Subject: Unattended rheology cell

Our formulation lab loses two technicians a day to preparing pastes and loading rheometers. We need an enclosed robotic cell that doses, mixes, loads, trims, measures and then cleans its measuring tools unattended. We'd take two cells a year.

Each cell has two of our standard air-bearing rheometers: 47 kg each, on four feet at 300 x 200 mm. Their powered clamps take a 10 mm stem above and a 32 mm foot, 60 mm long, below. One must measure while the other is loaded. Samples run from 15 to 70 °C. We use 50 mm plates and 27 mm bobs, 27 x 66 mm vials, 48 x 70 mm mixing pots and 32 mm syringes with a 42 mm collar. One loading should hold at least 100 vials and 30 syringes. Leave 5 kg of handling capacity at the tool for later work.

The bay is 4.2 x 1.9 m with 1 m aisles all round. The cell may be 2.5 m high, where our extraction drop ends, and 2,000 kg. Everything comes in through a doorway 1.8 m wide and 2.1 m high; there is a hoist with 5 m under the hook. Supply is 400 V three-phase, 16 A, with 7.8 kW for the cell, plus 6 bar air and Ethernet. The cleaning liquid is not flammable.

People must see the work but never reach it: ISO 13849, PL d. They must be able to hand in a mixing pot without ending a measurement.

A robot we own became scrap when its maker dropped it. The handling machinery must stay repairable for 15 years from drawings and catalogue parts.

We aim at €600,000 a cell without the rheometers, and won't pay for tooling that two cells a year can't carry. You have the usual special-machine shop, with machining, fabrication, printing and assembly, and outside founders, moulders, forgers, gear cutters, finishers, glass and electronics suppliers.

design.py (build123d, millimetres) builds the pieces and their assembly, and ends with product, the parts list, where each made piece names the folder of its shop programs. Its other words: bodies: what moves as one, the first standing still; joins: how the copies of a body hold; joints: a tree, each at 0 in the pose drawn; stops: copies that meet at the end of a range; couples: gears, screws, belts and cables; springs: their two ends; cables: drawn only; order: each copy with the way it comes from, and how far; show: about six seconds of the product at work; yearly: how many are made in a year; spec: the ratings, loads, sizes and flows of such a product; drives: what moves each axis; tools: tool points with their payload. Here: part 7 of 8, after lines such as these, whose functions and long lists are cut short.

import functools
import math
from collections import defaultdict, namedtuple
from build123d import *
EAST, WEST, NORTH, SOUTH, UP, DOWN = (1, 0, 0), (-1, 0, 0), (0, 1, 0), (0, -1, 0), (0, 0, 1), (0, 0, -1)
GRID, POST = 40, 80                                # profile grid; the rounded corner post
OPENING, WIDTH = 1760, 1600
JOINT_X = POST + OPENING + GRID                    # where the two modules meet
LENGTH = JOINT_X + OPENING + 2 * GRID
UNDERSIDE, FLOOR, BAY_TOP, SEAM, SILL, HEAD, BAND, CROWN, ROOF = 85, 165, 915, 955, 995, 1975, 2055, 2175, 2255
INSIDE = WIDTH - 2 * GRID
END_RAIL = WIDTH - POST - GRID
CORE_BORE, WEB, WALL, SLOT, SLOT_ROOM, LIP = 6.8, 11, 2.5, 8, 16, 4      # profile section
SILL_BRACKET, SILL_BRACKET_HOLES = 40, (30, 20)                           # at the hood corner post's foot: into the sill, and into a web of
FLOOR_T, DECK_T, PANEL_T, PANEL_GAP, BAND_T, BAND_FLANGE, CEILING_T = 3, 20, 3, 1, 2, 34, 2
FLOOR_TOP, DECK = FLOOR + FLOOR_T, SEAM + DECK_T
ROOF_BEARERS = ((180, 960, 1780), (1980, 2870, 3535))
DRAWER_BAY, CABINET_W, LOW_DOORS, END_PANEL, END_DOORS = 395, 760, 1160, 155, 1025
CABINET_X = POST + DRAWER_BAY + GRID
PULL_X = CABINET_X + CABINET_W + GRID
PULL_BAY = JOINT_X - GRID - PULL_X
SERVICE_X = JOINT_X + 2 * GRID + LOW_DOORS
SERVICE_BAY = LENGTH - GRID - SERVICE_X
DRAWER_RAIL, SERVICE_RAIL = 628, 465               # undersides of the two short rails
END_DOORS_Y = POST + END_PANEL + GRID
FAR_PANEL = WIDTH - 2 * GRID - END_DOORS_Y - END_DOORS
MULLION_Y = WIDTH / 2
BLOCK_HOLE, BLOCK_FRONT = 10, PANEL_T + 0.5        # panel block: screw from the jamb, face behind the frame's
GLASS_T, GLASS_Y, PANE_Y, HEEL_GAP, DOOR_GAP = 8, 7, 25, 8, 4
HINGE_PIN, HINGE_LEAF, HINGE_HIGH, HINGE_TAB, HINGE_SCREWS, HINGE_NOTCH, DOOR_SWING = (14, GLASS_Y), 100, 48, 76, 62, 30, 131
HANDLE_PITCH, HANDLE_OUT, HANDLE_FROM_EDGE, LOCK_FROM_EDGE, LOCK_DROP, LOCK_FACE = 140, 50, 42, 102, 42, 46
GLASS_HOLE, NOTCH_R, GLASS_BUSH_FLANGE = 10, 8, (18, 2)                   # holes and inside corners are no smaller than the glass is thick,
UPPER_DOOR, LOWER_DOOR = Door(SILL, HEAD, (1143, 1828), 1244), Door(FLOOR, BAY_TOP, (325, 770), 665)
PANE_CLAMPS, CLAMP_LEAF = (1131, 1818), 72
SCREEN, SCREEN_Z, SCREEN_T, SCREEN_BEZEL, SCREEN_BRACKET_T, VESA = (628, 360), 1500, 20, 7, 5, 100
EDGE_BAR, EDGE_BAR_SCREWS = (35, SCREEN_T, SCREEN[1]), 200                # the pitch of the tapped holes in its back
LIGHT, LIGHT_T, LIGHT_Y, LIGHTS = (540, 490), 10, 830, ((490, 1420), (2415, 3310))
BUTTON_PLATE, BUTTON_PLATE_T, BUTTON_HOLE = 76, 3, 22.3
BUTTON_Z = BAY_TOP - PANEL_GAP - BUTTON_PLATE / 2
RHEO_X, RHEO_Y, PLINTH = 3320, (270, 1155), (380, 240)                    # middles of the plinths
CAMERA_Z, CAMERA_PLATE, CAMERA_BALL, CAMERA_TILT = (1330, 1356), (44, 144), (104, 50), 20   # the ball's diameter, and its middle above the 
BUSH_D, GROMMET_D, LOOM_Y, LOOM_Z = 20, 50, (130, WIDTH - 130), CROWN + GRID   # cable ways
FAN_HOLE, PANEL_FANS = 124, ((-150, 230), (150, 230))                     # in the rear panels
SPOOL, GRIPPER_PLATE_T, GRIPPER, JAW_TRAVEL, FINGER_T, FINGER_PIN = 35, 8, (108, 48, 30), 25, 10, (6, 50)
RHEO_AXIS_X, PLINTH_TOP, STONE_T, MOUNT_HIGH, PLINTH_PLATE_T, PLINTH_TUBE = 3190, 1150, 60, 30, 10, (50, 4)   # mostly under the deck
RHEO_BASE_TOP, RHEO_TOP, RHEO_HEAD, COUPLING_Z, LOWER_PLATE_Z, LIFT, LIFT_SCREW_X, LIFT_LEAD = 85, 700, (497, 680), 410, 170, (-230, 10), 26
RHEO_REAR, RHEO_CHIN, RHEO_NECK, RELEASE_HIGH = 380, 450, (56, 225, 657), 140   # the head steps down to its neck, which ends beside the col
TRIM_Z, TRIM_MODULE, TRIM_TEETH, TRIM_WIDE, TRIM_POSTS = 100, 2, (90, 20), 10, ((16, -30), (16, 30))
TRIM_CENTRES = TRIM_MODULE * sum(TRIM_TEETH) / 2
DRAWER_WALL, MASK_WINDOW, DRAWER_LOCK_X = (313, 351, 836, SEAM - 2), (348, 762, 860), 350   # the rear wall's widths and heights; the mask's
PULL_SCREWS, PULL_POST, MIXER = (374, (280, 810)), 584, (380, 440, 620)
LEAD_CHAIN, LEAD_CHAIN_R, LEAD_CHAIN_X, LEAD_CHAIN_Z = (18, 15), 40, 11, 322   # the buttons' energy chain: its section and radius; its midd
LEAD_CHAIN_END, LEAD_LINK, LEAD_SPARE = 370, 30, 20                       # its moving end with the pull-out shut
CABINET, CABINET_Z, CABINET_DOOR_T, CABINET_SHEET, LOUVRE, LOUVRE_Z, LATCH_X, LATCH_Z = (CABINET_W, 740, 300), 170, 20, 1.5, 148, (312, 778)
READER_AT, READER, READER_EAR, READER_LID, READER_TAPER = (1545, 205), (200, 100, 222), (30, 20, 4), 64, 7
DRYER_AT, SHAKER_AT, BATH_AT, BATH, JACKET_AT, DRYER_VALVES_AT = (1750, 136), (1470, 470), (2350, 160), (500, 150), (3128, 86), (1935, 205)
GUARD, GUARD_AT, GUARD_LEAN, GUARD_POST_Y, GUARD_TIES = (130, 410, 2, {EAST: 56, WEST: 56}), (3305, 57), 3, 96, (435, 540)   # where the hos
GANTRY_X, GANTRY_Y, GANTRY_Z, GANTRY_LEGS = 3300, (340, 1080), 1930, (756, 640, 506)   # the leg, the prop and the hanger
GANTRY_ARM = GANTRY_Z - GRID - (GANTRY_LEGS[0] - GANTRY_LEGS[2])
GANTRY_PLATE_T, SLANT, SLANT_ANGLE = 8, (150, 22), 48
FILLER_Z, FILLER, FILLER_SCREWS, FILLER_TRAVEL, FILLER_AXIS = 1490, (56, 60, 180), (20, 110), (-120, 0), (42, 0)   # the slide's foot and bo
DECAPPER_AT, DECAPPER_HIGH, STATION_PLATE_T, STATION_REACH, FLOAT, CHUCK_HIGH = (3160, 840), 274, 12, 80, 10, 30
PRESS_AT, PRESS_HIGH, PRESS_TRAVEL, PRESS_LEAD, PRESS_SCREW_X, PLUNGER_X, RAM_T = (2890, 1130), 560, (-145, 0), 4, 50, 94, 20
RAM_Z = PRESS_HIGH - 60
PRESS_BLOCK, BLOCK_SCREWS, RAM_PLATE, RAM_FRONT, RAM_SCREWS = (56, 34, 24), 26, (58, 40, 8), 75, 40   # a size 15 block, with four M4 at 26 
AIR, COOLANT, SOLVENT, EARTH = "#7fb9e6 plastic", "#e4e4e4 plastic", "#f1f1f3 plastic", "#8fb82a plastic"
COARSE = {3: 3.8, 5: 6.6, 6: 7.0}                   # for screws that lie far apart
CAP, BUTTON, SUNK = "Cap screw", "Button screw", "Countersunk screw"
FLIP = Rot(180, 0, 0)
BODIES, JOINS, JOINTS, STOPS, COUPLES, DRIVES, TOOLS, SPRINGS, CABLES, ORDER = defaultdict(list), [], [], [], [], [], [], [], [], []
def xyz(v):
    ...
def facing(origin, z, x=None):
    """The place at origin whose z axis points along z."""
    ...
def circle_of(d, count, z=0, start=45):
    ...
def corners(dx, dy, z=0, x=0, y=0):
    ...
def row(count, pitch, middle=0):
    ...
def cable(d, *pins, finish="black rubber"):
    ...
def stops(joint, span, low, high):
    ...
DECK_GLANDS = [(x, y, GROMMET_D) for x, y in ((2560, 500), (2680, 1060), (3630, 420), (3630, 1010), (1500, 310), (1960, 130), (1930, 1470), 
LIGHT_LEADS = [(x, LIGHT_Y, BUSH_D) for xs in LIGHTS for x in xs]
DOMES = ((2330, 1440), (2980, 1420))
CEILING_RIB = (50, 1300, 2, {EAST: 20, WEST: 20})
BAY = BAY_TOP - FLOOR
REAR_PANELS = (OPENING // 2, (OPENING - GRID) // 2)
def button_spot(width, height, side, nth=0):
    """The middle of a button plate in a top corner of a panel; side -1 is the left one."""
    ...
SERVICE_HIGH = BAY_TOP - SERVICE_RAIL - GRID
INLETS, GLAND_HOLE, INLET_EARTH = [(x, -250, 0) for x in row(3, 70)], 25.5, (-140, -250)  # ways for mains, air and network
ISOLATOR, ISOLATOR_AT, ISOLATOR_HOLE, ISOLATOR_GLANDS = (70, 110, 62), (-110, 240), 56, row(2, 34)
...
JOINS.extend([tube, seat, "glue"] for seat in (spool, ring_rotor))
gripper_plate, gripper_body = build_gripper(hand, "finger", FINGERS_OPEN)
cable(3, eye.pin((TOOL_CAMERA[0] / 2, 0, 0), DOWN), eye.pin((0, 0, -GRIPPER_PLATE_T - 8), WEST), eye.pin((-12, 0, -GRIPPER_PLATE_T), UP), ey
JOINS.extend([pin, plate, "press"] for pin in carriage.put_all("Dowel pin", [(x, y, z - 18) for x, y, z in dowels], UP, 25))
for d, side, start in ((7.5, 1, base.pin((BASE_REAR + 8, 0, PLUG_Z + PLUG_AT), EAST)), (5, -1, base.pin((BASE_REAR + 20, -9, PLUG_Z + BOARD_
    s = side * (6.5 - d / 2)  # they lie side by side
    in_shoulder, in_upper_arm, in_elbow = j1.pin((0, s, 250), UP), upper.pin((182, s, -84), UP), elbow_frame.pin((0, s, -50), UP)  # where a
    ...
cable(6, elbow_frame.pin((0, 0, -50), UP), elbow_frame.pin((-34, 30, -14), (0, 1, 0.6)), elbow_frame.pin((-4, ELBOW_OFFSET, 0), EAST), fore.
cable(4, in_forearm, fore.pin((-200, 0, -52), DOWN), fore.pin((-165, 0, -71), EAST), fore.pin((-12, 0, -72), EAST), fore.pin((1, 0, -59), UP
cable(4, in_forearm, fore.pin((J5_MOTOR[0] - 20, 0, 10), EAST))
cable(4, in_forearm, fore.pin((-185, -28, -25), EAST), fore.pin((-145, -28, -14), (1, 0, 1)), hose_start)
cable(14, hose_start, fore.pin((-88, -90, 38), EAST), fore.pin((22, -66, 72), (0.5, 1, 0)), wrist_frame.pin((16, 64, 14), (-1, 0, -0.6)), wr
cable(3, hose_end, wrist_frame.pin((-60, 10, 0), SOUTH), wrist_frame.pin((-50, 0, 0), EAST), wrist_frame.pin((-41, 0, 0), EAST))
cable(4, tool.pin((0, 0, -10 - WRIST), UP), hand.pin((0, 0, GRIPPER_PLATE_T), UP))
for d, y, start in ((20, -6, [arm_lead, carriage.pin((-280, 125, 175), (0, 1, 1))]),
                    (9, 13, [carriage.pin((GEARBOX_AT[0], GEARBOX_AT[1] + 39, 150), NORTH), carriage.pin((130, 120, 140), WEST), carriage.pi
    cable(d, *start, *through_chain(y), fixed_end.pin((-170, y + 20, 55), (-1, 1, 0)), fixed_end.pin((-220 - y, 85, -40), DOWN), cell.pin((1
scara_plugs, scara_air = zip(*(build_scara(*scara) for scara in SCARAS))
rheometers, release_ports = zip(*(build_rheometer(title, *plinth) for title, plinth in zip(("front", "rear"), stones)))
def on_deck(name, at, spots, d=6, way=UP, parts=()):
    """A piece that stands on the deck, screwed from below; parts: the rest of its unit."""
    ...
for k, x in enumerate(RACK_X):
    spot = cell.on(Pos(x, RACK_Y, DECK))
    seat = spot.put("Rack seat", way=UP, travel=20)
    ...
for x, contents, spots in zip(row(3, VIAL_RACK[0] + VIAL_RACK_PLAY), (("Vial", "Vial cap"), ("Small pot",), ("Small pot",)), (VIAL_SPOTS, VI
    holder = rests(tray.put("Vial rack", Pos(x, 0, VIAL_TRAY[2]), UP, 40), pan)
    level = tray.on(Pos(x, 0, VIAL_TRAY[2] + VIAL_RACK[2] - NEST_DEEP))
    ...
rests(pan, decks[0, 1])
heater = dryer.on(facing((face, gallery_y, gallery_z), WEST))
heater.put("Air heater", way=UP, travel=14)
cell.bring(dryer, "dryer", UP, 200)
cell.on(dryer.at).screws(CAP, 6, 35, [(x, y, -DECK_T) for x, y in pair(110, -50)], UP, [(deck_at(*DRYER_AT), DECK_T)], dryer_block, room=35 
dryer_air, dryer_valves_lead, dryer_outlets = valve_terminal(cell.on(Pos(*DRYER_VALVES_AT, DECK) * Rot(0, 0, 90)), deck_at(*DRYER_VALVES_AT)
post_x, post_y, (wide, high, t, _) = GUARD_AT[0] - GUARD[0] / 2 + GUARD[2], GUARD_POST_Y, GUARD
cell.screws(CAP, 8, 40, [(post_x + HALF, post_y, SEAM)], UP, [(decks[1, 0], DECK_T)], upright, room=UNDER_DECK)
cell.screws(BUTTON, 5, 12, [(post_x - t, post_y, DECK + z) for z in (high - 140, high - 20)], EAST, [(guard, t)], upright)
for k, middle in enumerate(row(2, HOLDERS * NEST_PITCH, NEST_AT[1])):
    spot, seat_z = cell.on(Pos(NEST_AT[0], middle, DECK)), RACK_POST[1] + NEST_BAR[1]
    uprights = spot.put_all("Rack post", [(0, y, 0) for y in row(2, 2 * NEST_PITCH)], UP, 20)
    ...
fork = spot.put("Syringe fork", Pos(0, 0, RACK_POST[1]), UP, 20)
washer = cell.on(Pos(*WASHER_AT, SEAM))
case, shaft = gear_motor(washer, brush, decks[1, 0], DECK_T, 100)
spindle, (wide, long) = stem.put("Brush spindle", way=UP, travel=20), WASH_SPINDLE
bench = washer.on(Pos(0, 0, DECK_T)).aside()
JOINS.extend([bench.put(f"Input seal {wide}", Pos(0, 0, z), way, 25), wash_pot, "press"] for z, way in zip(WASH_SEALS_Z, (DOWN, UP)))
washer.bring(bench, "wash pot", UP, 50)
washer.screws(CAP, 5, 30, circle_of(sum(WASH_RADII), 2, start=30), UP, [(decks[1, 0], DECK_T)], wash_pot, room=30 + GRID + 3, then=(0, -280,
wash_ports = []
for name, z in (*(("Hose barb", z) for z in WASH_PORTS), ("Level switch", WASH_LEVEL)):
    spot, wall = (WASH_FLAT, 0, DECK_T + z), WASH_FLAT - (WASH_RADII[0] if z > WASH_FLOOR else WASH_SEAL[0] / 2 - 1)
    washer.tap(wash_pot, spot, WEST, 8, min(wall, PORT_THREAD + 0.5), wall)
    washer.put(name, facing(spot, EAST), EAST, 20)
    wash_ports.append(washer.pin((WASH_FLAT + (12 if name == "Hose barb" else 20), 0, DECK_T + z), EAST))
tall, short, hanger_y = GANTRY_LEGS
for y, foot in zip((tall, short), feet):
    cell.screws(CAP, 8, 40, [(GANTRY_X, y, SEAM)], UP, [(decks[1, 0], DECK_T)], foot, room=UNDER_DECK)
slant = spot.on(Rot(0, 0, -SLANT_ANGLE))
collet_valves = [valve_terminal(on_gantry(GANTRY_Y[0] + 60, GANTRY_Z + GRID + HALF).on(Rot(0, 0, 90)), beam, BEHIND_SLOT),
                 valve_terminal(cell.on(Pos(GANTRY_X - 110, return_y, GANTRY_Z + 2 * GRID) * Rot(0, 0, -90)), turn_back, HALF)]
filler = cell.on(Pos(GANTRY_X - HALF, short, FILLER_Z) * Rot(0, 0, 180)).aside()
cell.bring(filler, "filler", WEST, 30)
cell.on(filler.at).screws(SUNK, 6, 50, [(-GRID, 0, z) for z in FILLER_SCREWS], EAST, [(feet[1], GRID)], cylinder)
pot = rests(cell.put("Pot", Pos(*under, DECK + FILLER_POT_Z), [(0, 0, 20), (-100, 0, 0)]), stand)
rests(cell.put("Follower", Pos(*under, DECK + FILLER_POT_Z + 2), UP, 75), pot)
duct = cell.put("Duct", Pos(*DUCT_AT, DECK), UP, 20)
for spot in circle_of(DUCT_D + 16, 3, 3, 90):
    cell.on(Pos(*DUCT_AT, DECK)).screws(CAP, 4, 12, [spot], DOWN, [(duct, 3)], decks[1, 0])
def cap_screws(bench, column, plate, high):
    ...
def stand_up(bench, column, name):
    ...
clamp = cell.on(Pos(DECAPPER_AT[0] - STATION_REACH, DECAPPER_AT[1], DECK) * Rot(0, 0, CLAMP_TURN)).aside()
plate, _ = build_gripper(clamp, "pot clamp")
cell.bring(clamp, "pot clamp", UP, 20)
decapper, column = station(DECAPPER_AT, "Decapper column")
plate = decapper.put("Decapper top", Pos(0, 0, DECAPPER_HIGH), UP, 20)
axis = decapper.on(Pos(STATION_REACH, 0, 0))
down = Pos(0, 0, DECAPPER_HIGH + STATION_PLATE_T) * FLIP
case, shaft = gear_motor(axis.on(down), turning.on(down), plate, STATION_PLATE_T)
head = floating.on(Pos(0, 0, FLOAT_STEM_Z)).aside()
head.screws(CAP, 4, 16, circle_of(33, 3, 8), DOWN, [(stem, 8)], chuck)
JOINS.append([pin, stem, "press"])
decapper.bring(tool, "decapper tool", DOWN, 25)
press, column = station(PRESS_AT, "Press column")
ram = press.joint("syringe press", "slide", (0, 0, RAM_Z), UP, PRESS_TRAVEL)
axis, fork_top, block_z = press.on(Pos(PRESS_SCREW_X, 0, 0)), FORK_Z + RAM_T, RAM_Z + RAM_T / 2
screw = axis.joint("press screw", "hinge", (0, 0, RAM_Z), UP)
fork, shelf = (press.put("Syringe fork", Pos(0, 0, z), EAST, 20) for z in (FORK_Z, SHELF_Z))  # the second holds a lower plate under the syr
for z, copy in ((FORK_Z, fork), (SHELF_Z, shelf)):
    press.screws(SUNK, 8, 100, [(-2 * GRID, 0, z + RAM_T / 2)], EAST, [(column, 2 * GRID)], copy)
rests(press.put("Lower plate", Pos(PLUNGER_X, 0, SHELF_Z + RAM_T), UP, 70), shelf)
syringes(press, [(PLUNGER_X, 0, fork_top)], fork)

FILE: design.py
press.screws(BUTTON, 5, 12, [(PLUNGER_X + 16, y, fork_top) for y in row(2, 43)], DOWN, [], fork)
rail, slider = press.step([press.place("Press rail", facing((0, 0, fork_top), EAST, UP)), ram.place("Press block", facing((0, 0, block_z), EAST, UP))], UP, 20)
press.screws(CAP, 4, 16, [(9, 0, fork_top + z) for z in (30, 90, 210)], WEST, [(rail, 9)], column, sunk=6)
on_block = ram.on(facing((PRESS_BLOCK[2], 0, block_z), EAST))
ram_plate = on_block.put("Ram plate", way=UP, travel=20)
on_block.screws(SUNK, 4, 14, corners(BLOCK_SCREWS, BLOCK_SCREWS, RAM_PLATE[2]), DOWN, [(ram_plate, RAM_PLATE[2])], slider)
spindle, nut, support = press.step([screw.place("Press screw"), ram.place("Press nut", Pos(PRESS_SCREW_X, 0, RAM_Z)), axis.place("Screw support", Pos(0, 0, fork_top))], UP, 30)
axis.screws(SUNK, 3, 16, circle_of(35, 4, fork_top + SUPPORT_T), DOWN, [(support, SUPPORT_T)], fork)
head = ram.on(Pos(0, 0, RAM_Z)).aside()
carrier = head.put("Press ram")
head.tap(carrier, (PLUNGER_X, 0, 0), UP, 6, 10, RAM_T)
head.put("Load cell", Pos(PLUNGER_X, 0, 0), DOWN, 12)
ram.bring(head, "ram", UP, 70)
ram.screws(SUNK, 6, 50, [(RAM_FRONT, y, block_z) for y in row(2, RAM_SCREWS)], WEST, [(carrier, RAM_FRONT - PRESS_BLOCK[2] - RAM_PLATE[2])], ram_plate, RAM_PLATE[2])
ram.screws(CAP, 4, 25, [(PRESS_SCREW_X + x, y, z) for x, y, z in circle_of(30, 2, RAM_Z + RAM_T)], DOWN, [(carrier, RAM_T)], nut, 6)
head = axis.aside()
plate = head.put("Press top", Pos(-PRESS_SCREW_X, 0, PRESS_HIGH))
down = Pos(0, 0, PRESS_HIGH + STATION_PLATE_T) * FLIP
motor, shaft = head.step([head.place("Stepper", down), screw.place("Stepper rotor", down)], UP, 30)
head.on(down).screws(SUNK, 3, 16, corners(31, 31, STATION_PLATE_T), DOWN, [(plate, STATION_PLATE_T)], motor)  # NEMA 17
press.bring(head, "press motor", UP, 20)
cap_screws(press, column, plate, PRESS_HIGH)
JOINS.append([spindle, shaft, "clamp"])
geared("press screw", "syringe press", -360 / PRESS_LEAD, spindle, nut)
stops("syringe press", PRESS_TRAVEL, (slider, fork), (nut, spindle))
drive("syringe press", motor, shaft, 400, 600, 20, False)
stand_up(press, column, "syringe press")

# ---------------------------------------------------------------- hoods

def seen_from_outside(x, y, z):
    """A flat piece on a wall: its x to the right, its y up, its z out of the cell."""
    return facing((x, y, z), SOUTH, EAST)


def hang_band(wall, name, x0, length, crown):
    strip = wall.put(name, facing((x0 + length / 2, 0.5, (BAND + CROWN) / 2 + 0.25), NORTH, WEST), DOWN, 20)
    wall.screws(BUTTON, 5, 12, [(x, HALF, CROWN - BAND_T) for x in row(4, 440, x0 + length / 2)], UP, [(strip, BAND_T)], crown)


def camera(mount, at, carrier, thickness):
    """A camera that looks along z of at, screwed from behind through its carrier."""
    spot = mount.on(at)
    body = spot.put("Camera", way=UP, travel=20)
    spot.screws(CAP, 4, 12, circle_of(64, 2, -thickness, 90), UP, [(carrier, thickness)], body)


def build_hood(module):
    """One module's upper frame with its fascia, ceiling and lights, lowered onto the base as one."""
    mount, side, f = cell.aside(), ("left", "right")[module], {}
    posts = f["posts"] = stand_posts(mount, module, (("Hood corner post", "Hood middle post", "Hood end post", "Hood middle post"), ("Hood middle post", "Hood end post") * 2)[module], SEAM)
    crown = long_rails(mount, module, ("Bottom rail", ("Long rail", "Bottom rail")[module]), posts, CROWN + GRID)
    crown_end = end_rail(mount, module, ("Left rail", "Floor bearer")[module], CROWN + GRID)
    level_brackets(mount, module, crown_end, crown, posts, ROOF - HALF)
    xs = ROOF_BEARERS[module]
    bearers = [cross_rail(mount, "Roof bearer", x, CROWN + GRID, crown, -1 if x == xs[-1] else 1) for x in xs]
    for x, bearer in zip(xs, bearers):
        for y in LOOM_Y:
            mount.drill(bearer, (x - HALF, y, LOOM_Z), EAST, BUSH_D, GRID)
        for way in (EAST, WEST) * (LIGHTS[0][0] < x < LIGHTS[1][1]):
            bushes(mount, bearer, [(x + way[0] * HALF, y, LOOM_Z) for y in LOOM_Y], way)
    hang_band(mount.on(FRONT), "Band", (POST, JOINT_X + GRID)[module], OPENING, crown[0])
    hang_band(mount.on(REAR), ("Long band", "Band")[module], (LENGTH - JOINT_X + GRID, GRID)[module], OPENING + GRID * (1 - module), crown[1])
    hang_band(mount.on((LEFT, RIGHT)[module]), f"{side.capitalize()} band", GRID, (END_RAIL, INSIDE)[module], crown_end)
    aside = mount.aside()
    ceiling = aside.put(f"{side.capitalize()} ceiling", Pos(0, 0, CROWN - CEILING_T))
    for x in LIGHTS[module]:
        light = aside.put("Roof light", Pos(x, LIGHT_Y, CROWN - CEILING_T), DOWN, 20)
        aside.screws(BUTTON, 3, 6, corners(380, 380, CROWN, x, LIGHT_Y), DOWN, [(ceiling, CEILING_T)], light, fit=COARSE)
    for at in DOMES * module:
        camera(aside, Pos(*at, CROWN - CEILING_T) * FLIP, ceiling, CEILING_T)
    if module:
        bushes(aside, ceiling, [(*DECK_GLANDS[6][:2], CROWN)], UP)
    mount.bring(aside, f"{side} ceiling", DOWN, 1300)
    for x, bearer in zip(xs, bearers):
        mount.screws(BUTTON, 5, 12, [(x, y, CROWN - CEILING_T) for y in (300, WIDTH - 300)], UP, [(ceiling, CEILING_T)], bearer)
    f["ceiling"], f["bearers"] = ceiling, bearers
    roof = mount.put(f"{side.capitalize()} roof", Pos(0, 0, ROOF), UP, 20)
    for x, bearer in zip(xs, bearers):
        mount.screws(BUTTON, 5, 12, [(x, y, ROOF + CEILING_T) for y in (300, WIDTH - 300)], DOWN, [(roof, CEILING_T)], bearer)
    head = f["head"] = long_rails(mount, module, ("Head rail", ("Long head rail", "Head rail")[module]), posts, HEAD + GRID)
    head_end = f["head end"] = end_rail(mount, module, f"{side.capitalize()} head rail", HEAD + GRID)
    upright_brackets(mount, module, head_end, posts, BAND, UP)
    if module == 0:
        bracket(mount, (POST, HALF, BAND), head[0], EAST, posts[0], UP, (0, 100, 0))
    sills = long_rails(mount, module, (("Sill", "Long sill"), ("Sill", "Sill"))[module], posts, SEAM + HALF, cores=(0,))
    sill_end = end_rail(mount, module, f"{side.capitalize()} sill", SEAM + HALF)
    if module == 0:  # the corner post's foot is tied to both sills, and they are screwed down to the base
        for corner, sill, along, inward in (((POST, GRID), sills[0], EAST, NORTH), ((GRID, POST), sill_end, NORTH, EAST)):
            bracket(mount, (*corner, SEAM + HALF), sill, along, posts[0], inward, name="Sill bracket", holes=SILL_BRACKET_HOLES)
    x, y, inward = ((HALF, MULLION_Y, EAST), (LENGTH - HALF, WIDTH / 2, WEST))[module]
    f["mullion"] = bar(mount, "Window mullion", (x, y, SILL), UP, inward, -Vector(inward), 50)
    end_screws(mount, [(x, y, SEAM)], UP, sill_end, f["mullion"])
    end_screws(mount, [(x, y, BAND)], DOWN, head_end, f["mullion"], 2 * GRID)
    k, (_, _, t, flanges) = 1 - module, CEILING_RIB
    low = CROWN - CEILING_T - flanges[EAST]
    rib = mount.put("Ceiling rib", Pos(xs[k], WIDTH / 2, low), DOWN, 30)
    mount.screws(CAP, 5, 30, [(xs[k], y, low) for y in row(2, 700, WIDTH / 2)], UP, [(rib, t), (None, flanges[EAST] - t), (ceiling, CEILING_T)], bearers[k])
    cell.bring(mount, f"{side} hood", UP, 1320)
    base = bases[module]
    for sill, rail, y, middle in zip(sills, base["top"], (HALF, WIDTH - HALF), ((POST + OPENING / 2, GRID + (OPENING + GRID) / 2), (JOINT_X + GRID + OPENING / 2,) * 2)[module]):
        cell.screws(SUNK, 8, 60, [(sx, y, SILL) for sx in row(2, 1500, middle)], DOWN, [(sill, GRID)], rail, HALF)
    cell.screws(SUNK, 8, 60, [(x, sy, SILL) for sy in (180, WIDTH - 160)], DOWN, [(sill_end, GRID)], base["top end"], HALF)
    return f


hoods = [build_hood(0), build_hood(1)]
on_deck("Cup jacket", JACKET_AT, ((-40, 16), (40, 16)), way=[(-60, 0, 0), (0, 0, 60), (0, -200, 0)], parts=["Jacket rim"])  # its rim overhangs the sill
cell.screws(CAP, 5, 16, [(*DUCT_STRAP, CROWN - CEILING_T - 4)], UP, [(duct, 4), (hoods[1]["ceiling"], CEILING_T)], hoods[1]["bearers"][-1], room=250)
for wall, x, z, post_copy, racks_way in ((cell.on(FRONT), JOINT_X - HALF, CAMERA_Z[0], hoods[0]["posts"][1], WEST), (cell.on(REAR), LENGTH - JOINT_X + HALF, CAMERA_Z[1], hoods[0]["posts"][3], EAST)):
    bench = wall.on(facing((x, GRID, z), NORTH, racks_way)).aside()
    plate = bench.put("Camera plate")
    camera(bench, Pos(0, 0, PANEL_T), plate, PANEL_T)
    wall.bring(bench, plate.lower(), NORTH, 70)
    wall.screws(CAP, 5, 30, [(x, GRID + PANEL_T, s) for s in row(2, CAMERA_PLATE[1] - 20, z)], SOUTH, [(plate, PANEL_T), (None, LIP + SLOT)], post_copy, room=90)

# ---------------------------------------------------------------- panels, panes and doors


def buttons(mount, carrier, spots):
    """Stop and reset buttons on their plates, at the face z = 0 of a panel."""
    for kind, (x, y) in spots:
        spot = mount.on(Pos(x, y, 0))
        plate = spot.put(f"{kind} plate", way=UP, travel=10)
        spot.screws(BUTTON, 3, 6, corners(BUTTON_PLATE - 10, BUTTON_PLATE - 10, BUTTON_PLATE_T), DOWN, [(plate, BUTTON_PLATE_T)], carrier, PANEL_T)
        head = spot.put("Stop mushroom" if kind == "Stop" else "Reset button", way=UP, travel=20)
        JOINS.append([spot.put("Contact block", way=DOWN, travel=12), head, "clamp"])


def hang_panel(wall, name, x0, x1, z0, z1, fixings, controls=()):
    """A flush panel on blocks. fixings: (the profile, the way from it into the opening, places along it)."""
    blocks = []
    for host, way, places in fixings:
        edge = {EAST: x0, WEST: x1, UP: z0, DOWN: z1}[way]
        feet = [(edge, 0, s) if way[0] else (s, 0, edge) for s in places]
        these = wall.step([wall.place("Panel block", facing(foot, Vector(way).cross(Vector(NORTH)), way)) for foot in feet], way, 12)
        for foot, copy in zip(feet, these):
            wall.tap(host, (foot[0], HALF, foot[2]), -Vector(way), 6, 10)
            blocks.append((copy, Vector(foot) + Vector(way) * BLOCK_HOLE + Vector(0, BLOCK_FRONT - PANEL_T, 0)))
    at = seen_from_outside((x0 + x1) / 2, BLOCK_FRONT, (z0 + z1) / 2)
    aside = wall.aside() if controls or name == "Inlet panel" else wall
    sheet, face = aside.put(name, at, SOUTH, 60), aside.on(at * Pos(0, 0, PANEL_T))
    buttons(face, sheet, controls)
    if name == "Inlet panel":
        JOINS.append([face.put("Mains gland", Pos(*INLETS[0]), UP, 15), sheet, "snap"])
        lug = face.put("Earth lug", facing((*INLET_EARTH, -PANEL_T), DOWN, SOUTH), DOWN, 10)
        face.screws(BUTTON, 5, 12, [(*INLET_EARTH, 0)], DOWN, [(sheet, PANEL_T), (lug, 1)])
        panel_earths.append(face.pin((INLET_EARTH[0], INLET_EARTH[1] - 20, -PANEL_T - 2.5), SOUTH))
        switch = face.on(Pos(*ISOLATOR_AT, 0))
        isolator = switch.put("Isolator switch", way=DOWN, travel=30)
        switch.screws(BUTTON, 5, 12, [(0, y, 0) for y in row(2, 80)], DOWN, [(sheet, PANEL_T)], isolator)
        mains_ends.extend(switch.pin((x, -ISOLATOR[1] / 2 - 24, -PANEL_T - ISOLATOR[2] / 2), SOUTH) for x in ISOLATOR_GLANDS)
    if name.startswith("Rear"):
        rear_stops.append(face.pin((*controls[0][1], -44), DOWN))
    if aside != wall:
        wall.bring(aside, name.lower(), SOUTH, 80)
    for copy, point in blocks:
        wall.screws(BUTTON, 5, 12, [point], NORTH, [(sheet, PANEL_T)], copy)
    if name == "Inlet panel":
        bushes(wall.on(at * Pos(0, 0, PANEL_T)), sheet, INLETS[1:], UP)
    if name == "Rear right panel":
        JOINS.extend([fan, sheet, "snap"] for fan in wall.on(at).put_all("Filter fan", [(x, y, PANEL_T) for x, y in PANEL_FANS], UP, 30))


front, rear, left, right = (cell.on(at) for at in (FRONT, REAR, LEFT, RIGHT))
(b0, b1), panel_earths, mains_ends, rear_stops = bases, [], [], []
hang_panel(front, "Lower panel", POST, POST + DRAWER_BAY, FLOOR, DRAWER_RAIL,
           [(b0["posts"][0], EAST, (317, 482)), (b0["mullions"][0], WEST, (317, 482)), (b0["low"][0], UP, (POST + DRAWER_BAY / 2,)), (b0["short rail"], DOWN, (POST + DRAWER_BAY / 2,))])
hang_panel(front, "Service panel", SERVICE_X, LENGTH - GRID, SERVICE_RAIL + GRID, BAY_TOP,
           [(b1["mullions"][0], EAST, (640, 740)), (b1["posts"][1], WEST, (640, 740)), (b1["short rail"], UP, row(2, 280, SERVICE_X + SERVICE_BAY / 2)), (b1["top"][0], DOWN, row(2, 280, SERVICE_X + SERVICE_BAY / 2))],
           [("Stop", button_spot(SERVICE_BAY, SERVICE_HIGH, -1))])
hang_panel(left, "Button panel", WIDTH - POST - END_PANEL, WIDTH - POST, FLOOR, BAY_TOP, [(b0["end mullions"][0], EAST, (312, 685)), (b0["posts"][0], WEST, (312, 685))],
           [("Stop", button_spot(END_PANEL, BAY, -1)), ("Reset", button_spot(END_PANEL, BAY, 1))])
PANEL_FIXINGS, REAR_FIXINGS = (312, 685), row(2, 360, (UNDERSIDE + SEAM) / 2)
hang_panel(left, "Far panel", GRID, GRID + FAR_PANEL, FLOOR, BAY_TOP, [(b0["posts"][2], EAST, PANEL_FIXINGS), (b0["end mullions"][1], WEST, PANEL_FIXINGS)])
for wall, names, x0, width, hosts in ((rear, ["Rear right panel"] * 2, GRID, REAR_PANELS[1], (b1["posts"][3], b1["rear mullion"], b1["posts"][2])),
                                      (rear, ["Rear left panel"] * 2, LENGTH - JOINT_X + GRID, REAR_PANELS[0], (b0["posts"][3], b0["rear mullion"], b0["posts"][2])),
                                      (right, ("Inlet panel", "Right panel"), GRID, (INSIDE - GRID) / 2, (b1["posts"][1], b1["end mullions"][0], b1["posts"][3]))):
    for k, name in enumerate(names):
        x, controls = x0 + k * (width + GRID), [("Stop", button_spot(width, BAY, 1))] * (wall == rear)
        hang_panel(wall, name, x, x + width, FLOOR, BAY_TOP, [(hosts[k], EAST, REAR_FIXINGS), (hosts[k + 1], WEST, REAR_FIXINGS)], controls)

fascia = front.on(seen_from_outside(PULL_X + PULL_BAY / 2, BLOCK_FRONT - PANEL_T, FLOOR + BAY / 2), "pull-out")
bench, above = fascia.aside(), lambda z: z - FLOOR - BAY / 2
sheet = bench.put("Mixer front", Pos(0, 0, -PANEL_T))
buttons(bench, sheet, [("Stop", button_spot(PULL_BAY, BAY, -1)), ("Reset", button_spot(PULL_BAY, BAY, 1))])
handle = bench.put("Handle", Pos(0, above(PULL_SCREWS[1][1]), 0), UP, 20)
bench.screws(CAP, 6, 16, [(x, above(PULL_SCREWS[1][1]), -PANEL_T) for x in row(2, HANDLE_PITCH)], UP, [(sheet, PANEL_T)], handle)
fascia.bring(bench, "mixer front", UP, 60)
for x, upright in zip(row(2, PULL_SCREWS[0]), mixer_posts):
    fascia.screws(BUTTON, 5, 12, [(x, above(z), 0) for z in PULL_SCREWS[1]], DOWN, [(sheet, PANEL_T)], upright)


def jamb_screws(wall, x, way, z, fitting, jamb):
    wall.screws(BUTTON, 5, 12, [(x + 4 * way, HALF, s) for s in row(2, HINGE_SCREWS, z)], (-way, 0, 0), [(fitting, 4)], jamb)


def at_jamb(x, way, z):
    """A hinge or clamp on the left jamb (way 1), or upside down on the right one."""
    return facing((x, 0, z), (0, 0, way), (way, 0, 0))


def through_glass(mount, glass, bush, spots, way):
    """Holes from one face of a pane, each with a nylon bush; way: out of that face."""
    for spot in spots:
        mount.drill(glass, spot, -Vector(way), GLASS_HOLE, GLASS_T)
    mount.step([mount.place(bush, facing(spot, way)) for spot in spots], way, GLASS_T + 4)
    return [Vector(spot) + Vector(way) * GLASS_BUSH_FLANGE[1] for spot in spots]


BUSHED = [(None, GLASS_BUSH_FLANGE[1] + GLASS_T)]


def hang_pane(wall, name, x0, opening, jambs):
    aside, middle = wall.aside(), x0 + opening / 2
    glass = aside.put(name, seen_from_outside(middle, PANE_Y + GLASS_T, (SILL + HEAD) / 2))
    clamps = [(aside.put("Pane clamp", at_jamb(x, way, z), (-way, 0, 0), CLAMP_LEAF), x, way, z, jamb) for x, way, jamb in ((x0, 1, jambs[0]), (x0 + opening, -1, jambs[1])) for z in PANE_CLAMPS]
    JOINS.extend([clamp[0], glass, "clamp"] for clamp in clamps)
    wall.bring(aside, glass.lower(), NORTH if name == "Screen pane" else SOUTH, 60)
    for clamp, x, way, z, jamb in clamps:
        jamb_screws(wall, x, way, z, clamp, jamb)

def hang_screen(wall, x0, jambs):
    """Before its pane, on a plate behind two bars that are screwed to the jambs."""
    strips, middle, (wide, t, long) = [], x0 + NEAR_PANE / 2, EDGE_BAR
    for x, way, jamb in ((x0, 1, jambs[0]), (x0 + NEAR_PANE, -1, jambs[1])):
        strips.append(wall.put("Edge bar", facing((x + way * wide / 2, t / 2 - 1, SCREEN_Z - way * long / 2), (0, 0, way), (way, 0, 0)), SOUTH, 30))
        wall.screws(SUNK, 8, 60, [(x + way * wide, t / 2 - 1, z) for z in row(2, long - 120, SCREEN_Z)], (-way, 0, 0), [(strips[-1], wide)], jamb, HALF + WEB / 2)
    face = wall.on(seen_from_outside(middle, t - 1 + SCREEN_BRACKET_T, SCREEN_Z))
    bench = face.aside()
    plate = bench.put("Screen bracket")
    screen = bench.put("Touchscreen", Pos(0, 0, SCREEN_BRACKET_T), UP, 30)
    bench.screws(SUNK, 4, 14, corners(VESA, VESA), UP, [(plate, SCREEN_BRACKET_T)], screen)  # VESA 100
    face.bring(bench, "screen", DOWN, 70)
    for x, strip in zip(row(2, NEAR_PANE - wide), strips):
        face.screws(SUNK, 4, 14, [(x, y, 0) for y in row(2, EDGE_BAR_SCREWS)], UP, [(plate, SCREEN_BRACKET_T)], strip, room=100)


h0, h1 = hoods
hang_screen(left, WIDTH - POST - NEAR_PANE, (h0["mullion"], h0["posts"][0]))
hang_pane(left, "Pane", GRID, PANE, (h0["posts"][2], h0["mullion"]))
hang_pane(left, "Screen pane", WIDTH - POST - NEAR_PANE, NEAR_PANE, (h0["mullion"], h0["posts"][0]))
hang_pane(right, "Pane", GRID, PANE, (h1["posts"][1], h1["mullion"]))
hang_pane(right, "Pane", WIDTH / 2 + HALF, PANE, (h1["mullion"], h1["posts"][3]))


def hang_doors(wall, title, name, x0, opening, door, jambs, lintel, plated=True):
    """A pair of glass doors, each held shut by its guard lock. Gives the place where the locks' leads meet."""
    # Thin pads lie between the glass and each fitting; they are left out
    for x, way, jamb, hand in ((x0, 1, jambs[0], "left"), (x0 + opening, -1, jambs[1], "right")):
        joint, edge, lock_z = f"{title} {hand} door", x + way * (opening - DOOR_GAP) / 2, door.top - LOCK_DROP
        lock_x, handle_x = edge - way * LOCK_FROM_EDGE, edge - way * HANDLE_FROM_EDGE
        lock, lead = guard_lock(wall.on(Pos(lock_x, 0, door.top)), lintel)
        fixed = wall.aside()
        leaf = fixed.joint(joint, "hinge", (x + way * HINGE_PIN[0], HINGE_PIN[1], door.hinges[0]), (0, 0, -way), (0, DOOR_SWING))
        glass = leaf.put(name, facing((x, GLASS_Y + GLASS_T / 2, door.bottom), UP, (way, 0, 0)))
        hinges = [leaf.step([fixed.place("Hinge foot", at_jamb(x, way, z)), leaf.place("Hinge clamp", at_jamb(x, way, z))], (-way, 0, 0), HINGE_LEAF) for z in door.hinges]
        JOINS.extend([clamp, glass, "clamp"] for _, clamp in hinges)
        handle = leaf.put("Handle", facing((handle_x, GLASS_Y, door.handle), SOUTH, UP), SOUTH, 20)
        spots = [(handle_x, GLASS_Y + GLASS_T, z) for z in row(2, HANDLE_PITCH, door.handle)]
        leaf.screws(CAP, 6, 20, through_glass(leaf, glass, "Handle bush", spots, NORTH), SOUTH, BUSHED, handle)
        actuator = leaf.put("Lock actuator", facing((lock_x, GLASS_Y + GLASS_T, lock_z), NORTH, EAST), NORTH, 20)
        heads = through_glass(leaf, glass, "Glass bush", [(s, GLASS_Y, lock_z) for s in row(2, 26, lock_x)], SOUTH)
        if plated:
            plate = leaf.put("Actuator plate", seen_from_outside(lock_x, heads[0].Y, lock_z), SOUTH, 20)
            leaf.screws(SUNK, 4, 30, [head + Vector(SOUTH) * 6 for head in heads], NORTH, [(plate, 6), *BUSHED], actuator)
        else:
            leaf.screws(CAP, 4, 16, heads, NORTH, BUSHED, actuator)
        wall.bring(fixed, joint, SOUTH, 60)
        for (foot, _), z in zip(hinges, door.hinges):
            jamb_screws(wall, x, way, z, foot, jamb)
        stops(joint, (0, DOOR_SWING), (actuator, lock), (hinges[0][1], jamb))
        if door == UPPER_DOOR:
            cable(6, lead, wall.pin((lock_x + way * 15, LOCK_FACE + 112, HEAD + 40), UP), wall.pin((lock_x + way * 60, 110, CROWN - 30), UP), wall.pin((lock_x + way * 60, 110, CROWN + 4), UP), wall.pin((lock_x + way * 60, LOOM_Y[0], LOOM_Z), (0, 1, 1)))
        else:
            cable(6, lead, wall.pin((lock_x + way * 30, LOCK_FACE + 120, lock_z), (way, 0, 0)), wall.pin((x0 + opening / 2, LOCK_FACE + 150, lock_z), NORTH))
    return wall.pin((x0 + opening / 2, LOCK_FACE + 150, lock_z), NORTH)


hang_doors(front, "front first", "Door glass", POST, OPENING, UPPER_DOOR, h0["posts"][:2], h0["head"][0])
hang_doors(front, "front second", "Door glass", JOINT_X + GRID, OPENING, UPPER_DOOR, h1["posts"][:2], h1["head"][0])
hang_doors(rear, "rear second", "Door glass", GRID, OPENING, UPPER_DOOR, h1["posts"][:1:-1], h1["head"][1])
hang_doors(rear, "rear first", "Wide door glass", LENGTH - JOINT_X + GRID, OPENING + GRID, UPPER_DOOR, h0["posts"][:1:-1], h0["head"][1])
store_locks = hang_doors(front, "store", "Frosted door", JOINT_X + GRID, LOW_DOORS, LOWER_DOOR, (b1["posts"][0], b1["mullions"][0]), b1["top"][0], False)
waste_locks = hang_doors(left, "waste", "Frosted end door", WIDTH - END_DOORS_Y - END_DOORS, END_DOORS, LOWER_DOOR, b0["end mullions"][::-1], b0["top end"])


# ---------------------------------------------------------------- cables of the cell

TRUNK_Y, TRUNK_Z, ENTRY_X = 590, FLOOR_TOP + 12, CABINET_X + CABINET_W / 2
lanes = iter(range(64))


def to_cabinet(d, *pins, **more):
    """From a unit down to the trunk on the floor, and through the cabinet's back to the terminal strip."""
    lane = next(lanes)
    x, y, z = ENTRY_X - 109 + 14.5 * (lane % 16), TRUNK_Y + 15 * (lane % 4), TRUNK_Z + 15 * (lane // 4)
    east = pins[-1][1][0] > ENTRY_X
    toward, entry_z = WEST if east else EAST, CABINET_Z + 40 + 12 * (lane // 16)
    over_lock = [cell.pin((at, y, max(z, FLOOR_TOP + 80)), WEST) for at in (1800, 1660)] * (pins[-1][1][0] > 1900)
    cable(d, *pins, cell.pin((pins[-1][1][0] + 70 * toward[0], y, z), toward), *over_lock, cell.pin((x - 80 * toward[0], y, z), toward), cell.pin((x, 400, entry_z), SOUTH),
          cell.pin((x, CABINET[2] - 20, entry_z), SOUTH), cell.pin((ENTRY_X - 288 + 5 * lane, CABINET[2] - 50, CABINET_Z + 140), UP), **more)


def through_deck(gland, dx=0, dy=0):
    x, y, _ = DECK_GLANDS[gland]
    return cell.pin((x + dx, y + dy, DECK + 10), DOWN), cell.pin((x + dx, y + dy, BAY_TOP - 20), DOWN)


def backward(pins):
    return [[body, point, xyz(-Vector(way))] for body, point, way in pins[::-1]]


def down_to(x, y):
    return cell.pin((x, y, 300), DOWN)


wired = [(level, ENTRY_X + x, high) for _, _, _, high, _, _, _, level, places in DEVICES[:-1] for x in places]
for k, (level, x, high) in enumerate(wired):  # the cabinet's looms, from each device to the terminal strip
    y, side, middle = CABINET[2] - 32 - 5 * (k // 3), -1 if level else 1, CABINET_Z + CABINET[1] / 2
    z, riser, end = middle + DIN_RAILS[level] + side * (85 + 5 * (k % 3)), ENTRY_X - 340 + 5 * (k % 3), ENTRY_X - 288 + 13 * k
    toward = WEST if level == 2 or end < x else EAST
    down = [cell.pin((riser, y, z - 30), DOWN), cell.pin((riser, y, middle - 90), DOWN)] if level == 2 else []
    along = [cell.pin((a, y, z), toward) for a in (x + 25 * toward[0], (riser if down else end) - 30 * toward[0])] if abs(x - (riser if down else end)) > 70 else []
    cable(4, cell.pin((x, y, middle + DIN_RAILS[level] + side * high / 2), (0, 0, side)), *along, *down, cell.pin((end, y, middle + DIN_RAILS[0] + 30), DOWN), finish="#2f5fb3 plastic")
mains_in, air_in, network_in = ([cell.pin((x, GRID + (INSIDE - GRID) / 4 + y, FLOOR + BAY / 2 + z), WEST) for x in (LENGTH + 30, LENGTH - 50)] for y, z, _ in INLETS)
cable(14, mains_ends[0], cell.pin((3610, 300, 400), DOWN), *backward(mains_in))
to_cabinet(14, mains_ends[1], cell.pin((3680, 440, 540), (0, 1, -1)), down_to(3660, 560))
to_cabinet(7, *network_in, down_to(3560, 500))
cable(8, air_ports[0], cell.pin((3280, 230, 300), NORTH), cell.pin((3370, 380, 290), (1, 2, 0)), cell.pin((3480, 440, 290), EAST), *backward(air_in), finish=AIR)
cable(8, air_ports[3], cell.pin((3412, 170, 420), UP), cell.pin((3380, 100, 700), WEST), cell.pin((2960, 80, 760), WEST), cell.pin((2040, 110, 780), WEST), *backward(through_deck(5, -12)),
      cell.pin((1880, 130, DECK + 50), WEST), cell.pin((1845, 165, DECK + 25), NORTH), *backward([dryer_air]), finish=AIR)
cable(6, dryer_outlets[0], cell.pin((1880, 105, DECK + 110), (-1, 0, 2)), cell.pin((1835, 205, DECK + 170), (-1, 1, 0)), cell.pin((1700, 200, DECK + 160), (-2, -1, -1)), cell.pin((1640, 110, DECK + 120), (-1, -1, -1)),
      cell.pin((1555, 100, DECK + 80), (-1, 1, -1)), heater.pin((0, 0, AIR_HEATER[1]), DOWN), finish=AIR)
cable(6, dryer_outlets[2], *through_deck(5, 12, 8), cell.pin((2300, 440, 850), EAST), *backward(through_deck(0, -16)), cell.pin((2420, 420, DECK + 70), WEST), *backward([scara_air[1]]), finish=AIR)
cable(6, cell.pin((2300, 440, 850), EAST), cell.pin((2500, 560, 300), DOWN), cell.pin((2520, 780, 240), NORTH), cell.pin((2600, 1030, 420), UP), *backward(through_deck(1, -16)), cell.pin((2580, 1090, DECK + 50), WEST), cell.pin((2430, 1090, DECK + 70), (-1, 1, 0)), *backward([scara_air[0]]), finish=AIR)
pump_ports = [cell.pin((PUMP_AT[0] + x, PUMP_AT[1], FLOOR_TOP + 92), UP) for x in PUMP_PORTS]
for k, (x, y) in enumerate(DRUMS):  # one head feeds the washer from the first drum; the other empties it into the second
    drum_port, pot_port = pump_ports[2 * k:2 * k + 2]
    cable(8, drum_port, cell.pin((x + 40, 440, 660), (0, -1, 1)), cell.pin((x, y - 80, FLOOR_TOP + DRUM_HIGH), DOWN), finish=SOLVENT)
    cable(8, wash_ports[k], *through_deck(9, 14 * k - 8, 0), cell.pin((2820, 400 + 14 * k, 780), WEST), cell.pin((2330, 490, 700 - 14 * k), WEST), *backward([pot_port]), finish=SOLVENT)
cable(4, door_earth, box.pin((300, 30, 290), EAST), box.pin((330, 150, 200), NORTH), box.pin((250, 235, 60), WEST), box.pin((0, 240, 45), WEST), inside.pin((-55, DIN_RAILS[0] - 30, 40), NORTH), finish=EARTH)
cable(4, cabinet_earth, box.pin((280, 170, 110), WEST), inside.pin((-50, DIN_RAILS[0] - 30, 40), NORTH), finish=EARTH)
for base in bases:
    to_cabinet(4, base["earth"], finish=EARTH)
to_cabinet(4, *panel_earths, cell.pin((3610, 440, 200), NORTH), finish=EARTH)
for z in LOUVRE_Z:
    cable(4, door.pin((FAN_HOLE / 2, door_face + 14, z - CABINET_Z), EAST), door.pin((280, 0, 380), EAST), box.pin((330, 100, 330), NORTH), box.pin((200, 140, 290), WEST), box.pin((100, 160, 250), WEST), inside.pin((62, DIN_RAILS[0] + 50, 80), SOUTH))
fans = [cell.pin((LENGTH - GRID - REAR_PANELS[1] / 2 - k * (REAR_PANELS[1] + GRID) - x, WIDTH - 18, FLOOR + BAY / 2 + y - FAN_HOLE / 2), DOWN) for k in range(2) for x, y in PANEL_FANS]
fan_loom = [cell.pin((x, WIDTH - 70, 620), WEST) for x in (3340, 2080)]
to_cabinet(5, *fan_loom, down_to(1910, 1400), cell.pin((1910, 1100, TRUNK_Z), SOUTH))
for fan in fans:
    cable(4, fan, cell.pin((fan[1][0] - 70, WIDTH - 70, 620), WEST))
to_cabinet(4, air.pin((*VALVE_LEAD, 14), DOWN), air.pin((*VALVE_LEAD, -4), DOWN), air.pin((VALVE_LEAD[0] - 28, VALVE_LEAD[1], -18), WEST), air.pin((VALVE_LEAD[0] - 55, VALVE_LEAD[1], -50), DOWN),
           cell.pin((3395, 440, 220), NORTH))
to_cabinet(5, cell.pin((PUMP_AT[0] - 75, PUMP_AT[1], FLOOR_TOP + 40), WEST))
to_cabinet(6, store_locks, cell.pin((2490, 440, 850), NORTH), down_to(2490, 540))
to_cabinet(6, waste_locks, cell.pin((330, 1020, 860), NORTH), down_to(470, 1050), cell.pin((470, 760, TRUNK_Z), SOUTH))
to_cabinet(6, pull_lock_lead, cell.pin((1690, 640, 200), WEST))
for k, body in enumerate(rheometers):
    gland, side = 2 + k, 1 - 2 * k
    x, y, _ = DECK_GLANDS[gland]
    to_cabinet(8, body.pin((352, 40 * side, 140), EAST), *through_deck(gland, 12), down_to(x - 20, y + 100 * side))  # its electronics and Peltier seat
    to_cabinet(7, body.pin((352, 20 * side, 160), EAST), *through_deck(gland, 2), down_to(x - 5, y + 100 * side))  # its lift and spindle, from the contactors
    to_cabinet(5, body.pin((TRIM_CENTRES, 21 * side, TRIM_Z + 70), (0, side, 0)), body.pin((200, 135 * side, 130), EAST), body.pin((360, 135 * side, 110), EAST), *through_deck(gland, -12), down_to(x - 40, y + 100 * side))
    for dx, dy in ((-5, 14), (6, 14)):  # coolant, out and back; the front one's hoses loop over the guard's post
        if k:
            start = [body.pin((RHEO_REAR, 40 + 2 * dx, 45), EAST), *through_deck(gland, dx, dy)]
        else:
            s = math.copysign(11, dx)
            start = [body.pin((-40 + 1.5 * s, -104, RHEO_BASE_TOP), UP), body.pin((-30 + 1.5 * s, -182 + s, 150), (1, -1, 3)), *(cell.pin((post_x - 7, post_y + s, DECK + z), UP) for z in GUARD_TIES),
                     cell.pin((post_x + HALF, post_y + s, GANTRY_ARM + 30), EAST), cell.pin((post_x + 70, post_y + s, GANTRY_ARM - 60), DOWN), *through_deck(10, 0, s), cell.pin((3560 + s, 130, 760), (1, 1, -0.5))]
        cable(8, *start, cell.pin((x - 60, 510, 640 + 2 * dx), (-1, -k, -1)), cell.pin((APPLIANCES[-1][-1][k][0] + 90, 530, 530 + 2 * dx), WEST), cell.pin((APPLIANCES[-1][-1][k][0] + 4 * dx, 470, 500), SOUTH), finish=(AIR, COOLANT)[k])
    cable(8, body.pin((RHEO_REAR, -40, 45), EAST), *through_deck(gland, 0, -12), cell.pin((3400 + 14 * k, 330, 480), SOUTH), *backward([air_ports[1 + k]]), finish=AIR)
for plug, gland, (x, y) in zip(scara_plugs, (1, 0), APPLIANCES[0][-1][::-1]):
    cable(14, plug, *through_deck(gland), cell.pin((DECK_GLANDS[gland][0], 1030 if gland else 550, 420), DOWN), cell.pin((x + 100, y - 212, 215), NORTH))
for _, _, (_, deep, _), _, _, places in APPLIANCES[:2]:
    for x, y in places:
        to_cabinet(10, cell.pin((x + 60, y - deep / 2, 215), SOUTH), cell.pin((x + 60, 720, TRUNK_Z), SOUTH))
for x, y in APPLIANCES[2][-1]:
    to_cabinet(8, cell.pin((x + 50, y + 180, 260), NORTH))
to_cabinet(6, drawer_lead, cell.pin((360, 130, 560), EAST), down_to(420, 440))
to_cabinet(4, drawer_switch_lead, cell.pin((400, 104, 930), (1, -1, -1)), cell.pin((440, 66, 895), EAST), cell.pin((488, 100, 860), NORTH), cell.pin((490, 400, 600), DOWN), down_to(490, 440))
to_cabinet(6, drawer_lock_lead, cell.pin((DRAWER_LOCK_X, 700, 800), DOWN), down_to(DRAWER_LOCK_X, 680))
to_cabinet(6, washer.pin((0, 0, -110), DOWN), cell.pin((2830, 300, 700), NORTH), cell.pin((2790, 470, 690), NORTH), cell.pin((2770, 510, 600), DOWN), down_to(2770, 510))
to_cabinet(8, cell.on(body="pull-out").pin((PULL_X + 200, 510, 400), NORTH), cell.pin((PULL_X + 170, 555, 560), UP), cell.pin((PULL_X + 130, 555, 700), WEST), cell.pin((PULL_X + 90, 555, 560), DOWN), down_to(PULL_X + 90, 560))

to_cabinet(6, decapper.pin((STATION_REACH, 0, DECAPPER_HIGH + STATION_PLATE_T + 110), UP), decapper.pin((40, -25, 440), (-3, -2, 0)), decapper.pin((-10, -60, 360), DOWN), *through_deck(8, 8), down_to(3210, 860))
to_cabinet(5, clamp.pin((-GRIPPER[0] / 2, 0, 22), WEST), clamp.pin((-85, 70, 45), NORTH), *through_deck(8, -8), down_to(3190, 860))
to_cabinet(6, press.pin((PRESS_SCREW_X, 0, PRESS_HIGH + STATION_PLATE_T + 60), UP), press.pin((150, 60, 520), DOWN), *through_deck(1, 14, -10), down_to(2680, 1020))
cable(4, ram.pin((PLUNGER_X, 12, RAM_Z - 8), NORTH), press.pin((140, 60, 340), DOWN), *through_deck(1, 0, -16))
for k, start in enumerate(((READER_AT[0] - 40, READER_AT[1] + 14, DECK + 60), (SHAKER_AT[0], SHAKER_AT[1] - 65, DECK + 50), heater.point((0, 0, AIR_HEATER[1] - 6)))):
    to_cabinet(6, cell.pin(start, (NORTH, SOUTH, DOWN)[k]), *[cell.pin((1650, 140, DECK + 10), (1, 1, 0)), cell.pin((1664, 220, DECK + 10), NORTH), cell.pin((1650, 290, DECK + 30), (-1, 1, 0))] * (k == 2), *through_deck(4, 10 * k - 10), cell.pin((1500, 350, 884), NORTH), cell.pin((1500, 500, 884), NORTH), cell.pin((1480, 570, 800), DOWN), down_to(1440, 570))
for k, start in enumerate(((BATH_AT[0] - BATH[0] / 2, BATH_AT[1], DECK + 60), (JOINT_X - HALF, GRID + 20, CAMERA_Z[0] - 55))):
    to_cabinet(7, cell.pin(start, (WEST, DOWN)[k]), *through_deck(5, 0, 16 * k - 8), down_to(1930, 500))
to_cabinet(5, cell.pin((JACKET_AT[0] + 55, JACKET_AT[1] - 20, DECK + 112), EAST), cell.pin((JACKET_AT[0] + 92, JACKET_AT[1] - 20, DECK + 60), DOWN), cell.pin((post_x - 8, 135, DECK + 8), (1, 1, 0)), *through_deck(10, -14), cell.pin((3560, 150, 780), (1, 1, 0)), down_to(3590, 520))
to_cabinet(4, dryer_valves_lead, cell.pin((2010, 160, DECK + 40), SOUTH), *through_deck(5, 14, -8), down_to(1945, 510))
to_cabinet(8, cell.pin((SCREEN_T - 1, POST + NEAR_PANE / 2, SCREEN_Z + 120), EAST), cell.pin((50, POST + NEAR_PANE - 60, SCREEN_Z + 90), NORTH), *(cell.pin((GRID + 18, POST + NEAR_PANE + HALF + 14, z), DOWN) for z in (SCREEN_Z - 20, DECK + 90)),
           *through_deck(7), cell.pin((110, 580, 745), EAST), cell.pin((360, 540, 700), DOWN), down_to(400, 480))
riser_x = DECK_GLANDS[6][0]  # the roof loom runs through the bearers; the leads of lights, cameras and guard locks branch from it
to_cabinet(12, cell.pin((riser_x, LOOM_Y[1], LOOM_Z), DOWN), *through_deck(6), down_to(riser_x, 1300), cell.pin((riser_x, 1100, TRUNK_Z), SOUTH))
cable(10, *(cell.pin((riser_x, y, LOOM_Z), NORTH) for y in LOOM_Y))
for x, y, *_ in (*LIGHT_LEADS, *DOMES):
    cable(5, cell.pin((x, y, CROWN - CEILING_T), UP), cell.pin((x, y + 4, CROWN + 18), (0, 1, 2)), cell.pin((x, y + 40, LOOM_Z), NORTH), cell.pin((x, LOOM_Y[1], LOOM_Z), NORTH))
for y in LOOM_Y:
    branches = sorted({riser_x} | {end[0] for end in (lead["through"][-1][1] for lead in CABLES) if end[1:] == (y, LOOM_Z)})
    for ends in zip(branches, branches[1:]):
        cable(10, *(cell.pin((x, y, LOOM_Z), EAST) for x in ends))
cable(6, cell.pin((JOINT_X - HALF, WIDTH - GRID - 20, CAMERA_Z[1] - 55), DOWN), cell.pin((riser_x, LOOM_Y[1], DECK + 60), DOWN))
for y in (POST + 39, POST + END_PANEL - 39):  # the buttons at the left end, and the stop over the recess
    to_cabinet(5, cell.pin((44, y, BUTTON_Z), EAST), cell.pin((70, y + 60, 790), DOWN), cell.pin((120, y + 120, 742), EAST), cell.pin((360, 380, 700), DOWN), down_to(400, 480))
to_cabinet(5, cell.pin((SERVICE_X + 39, 44, BUTTON_Z), NORTH), cell.pin((SERVICE_X - 21, 470, 895), NORTH), cell.pin((SERVICE_X - 71, 570, 800), DOWN), down_to(SERVICE_X - 71, 570))
for side, s in ((-1, 3), (1, -3)):  # the pull-out's stop and reset: down the left gusset, through the chain, and over the side plate
    x, r = s - gusset_x - LEAD_CHAIN_X, LEAD_CHAIN_R
    across = [pull_out.pin((at, 62, BUTTON_Z + 6), WEST) for at in (190, -190)] * (side > 0)
    down = [pull_out.pin((x, 85, 820), DOWN), pull_out.pin((x, 200, 560), (0, 1, -2))]
    chain = [*(lead_moving.pin((LEAD_CHAIN_X - s, y, 0), NORTH) for y in (-LEAD_LINK, 0)), lead_bend.pin((s, 0, r), NORTH), lead_bend.pin((s, r, 0), DOWN), lead_bend.pin((s, 0, -r), SOUTH),
             *(lead_fixed.pin((LEAD_CHAIN_X + s, y, 0), SOUTH) for y in (0, -LEAD_LINK))]
    away = [lead_fixed.pin((s + 6, -70 - s, 30), (-1, 0, 2)), lead_fixed.pin((-32 - s, -30, 45), NORTH), lead_fixed.pin((-32 - s, 300, 45), NORTH), down_to(PULL_X - 20 - 2 * s, 550)]
    to_cabinet(5, pull_out.pin((side * (PULL_BAY / 2 - 39), 44, BUTTON_Z), NORTH), *across, *down, *chain, *away)
for start, second, x in zip(rear_stops[::2], rear_stops[1::2], (2960, 1270)):  # the two rear stops of a module lie in series
    cable(5, second, *(cell.pin((end[1][0] + dx, WIDTH - 100, BUTTON_Z), EAST) for end, dx in ((second, 70), (start, -70))), *backward([start]))
    to_cabinet(5, start, cell.pin((x, WIDTH - 130, 700), DOWN), down_to(x, WIDTH - 130), cell.pin((x, WIDTH - 220, TRUNK_Z), SOUTH), cell.pin((x, 720, TRUNK_Z), SOUTH))
to_cabinet(4, wash_ports[2], *through_deck(9, 4, -12), cell.pin((2870, 300, 720), NORTH), cell.pin((2930, 470, 700), NORTH), cell.pin((2935, 520, 600), DOWN), down_to(2935, 520))
# Up the gantry's back: the filler's and the valves' leads, and the air for the collets, which branches from the rear bearing's line.
back_x, crest = GANTRY_X + HALF + 8, GANTRY_Z + 2 * GRID + 12
behind_leg = lambda dy: [cell.pin((back_x, tall + dy, z), DOWN) for z in (GANTRY_Z - 60, DECK + 160)]
(front_air, front_lead, front_outlets), (rear_air, rear_lead, rear_outlets) = collet_valves
lead_on_top, air_on_top = cell.pin((back_x, tall - 80, crest), NORTH), cell.pin((back_x + 6, tall + 70, crest - 20), (0, -1, -1))
to_cabinet(8, lead_on_top, *behind_leg(-10), *through_deck(11, -8), down_to(3360, 660))
cable(4, front_lead, cell.pin((GANTRY_X - 30, GANTRY_Y[0] - 10, crest), (1, 0, 1)), cell.pin((back_x, GANTRY_Y[0] + 60, crest), NORTH), lead_on_top)
cable(4, rear_lead, cell.pin((GANTRY_X - 190, GANTRY_Y[1] + 30, crest + 20), (1, 1, 0)), cell.pin((back_x, GANTRY_Y[1] + 20, crest), SOUTH), *backward([lead_on_top]))
cable(6, filler.pin((FILLER[0] + 14, -21, FILLER[2] - 20), SOUTH), cell.pin((GANTRY_X - 80, short + 75, FILLER_Z + FILLER[2] + 25), (1, 0, 1)), cell.pin((GANTRY_X - 50, short + 30, FILLER_Z + FILLER[2] + 60), SOUTH),
      cell.pin((GANTRY_X - 40, hanger_y + 50, GANTRY_Z - 70), (0, -1, 3)), cell.pin((GANTRY_X - 20, hanger_y + 70, crest + 6), (2, 1, 0)), lead_on_top)
cable(8, rear_air, cell.pin((back_x + 14, GANTRY_Y[1] - 90, crest + 8), SOUTH), air_on_top, *behind_leg(10), *through_deck(11, 8), cell.pin((3414, 330, 480), SOUTH), finish=AIR)
cable(8, front_air, cell.pin((GANTRY_X - 10, hanger_y + 10, crest + 14), (1, 1, 0)), cell.pin((back_x + 16, tall - 40, crest + 8), NORTH), air_on_top, finish=AIR)
rear_port, front_port = backward(release_ports)
cable(6, rear_outlets[2], cell.pin((RHEO_AXIS_X + 60, RHEO_Y[1], crest + 50), UP), cell.pin((RHEO_AXIS_X + 30, RHEO_Y[1], crest + 90), WEST), rear_port, finish=AIR)
cable(6, rear_outlets[0], cell.pin((GANTRY_X - 110, GANTRY_Y[1] - 10, crest + 90), SOUTH), cell.pin((GANTRY_X - 40, GANTRY_Y[1] - 70, GANTRY_Z), DOWN), *(rheometers[1].pin((120, -122, z), DOWN) for z in (250, RHEO_BASE_TOP)), finish=AIR)
cable(6, front_outlets[0], cell.pin((GANTRY_X - 70, GANTRY_Y[0] + 20, GANTRY_Z - 20), (-1, -1, 0)), cell.pin((RHEO_AXIS_X + 20, RHEO_Y[0] + 60, crest + 70), (0, -1, 1)), front_port, finish=AIR)
cable(6, front_outlets[2], cell.pin((GANTRY_X - HALF - 6, hanger_y - 36, GANTRY_ARM + 150), DOWN), cell.pin((GANTRY_X - 10, hanger_y - 40, GANTRY_ARM + 30), DOWN),
      *(slant.pin((x, 0, -6), EAST) for x in (70, SLANT[0] - 12)), *(rheometers[0].pin((120, 122, z), DOWN) for z in (250, RHEO_BASE_TOP)), finish=AIR)
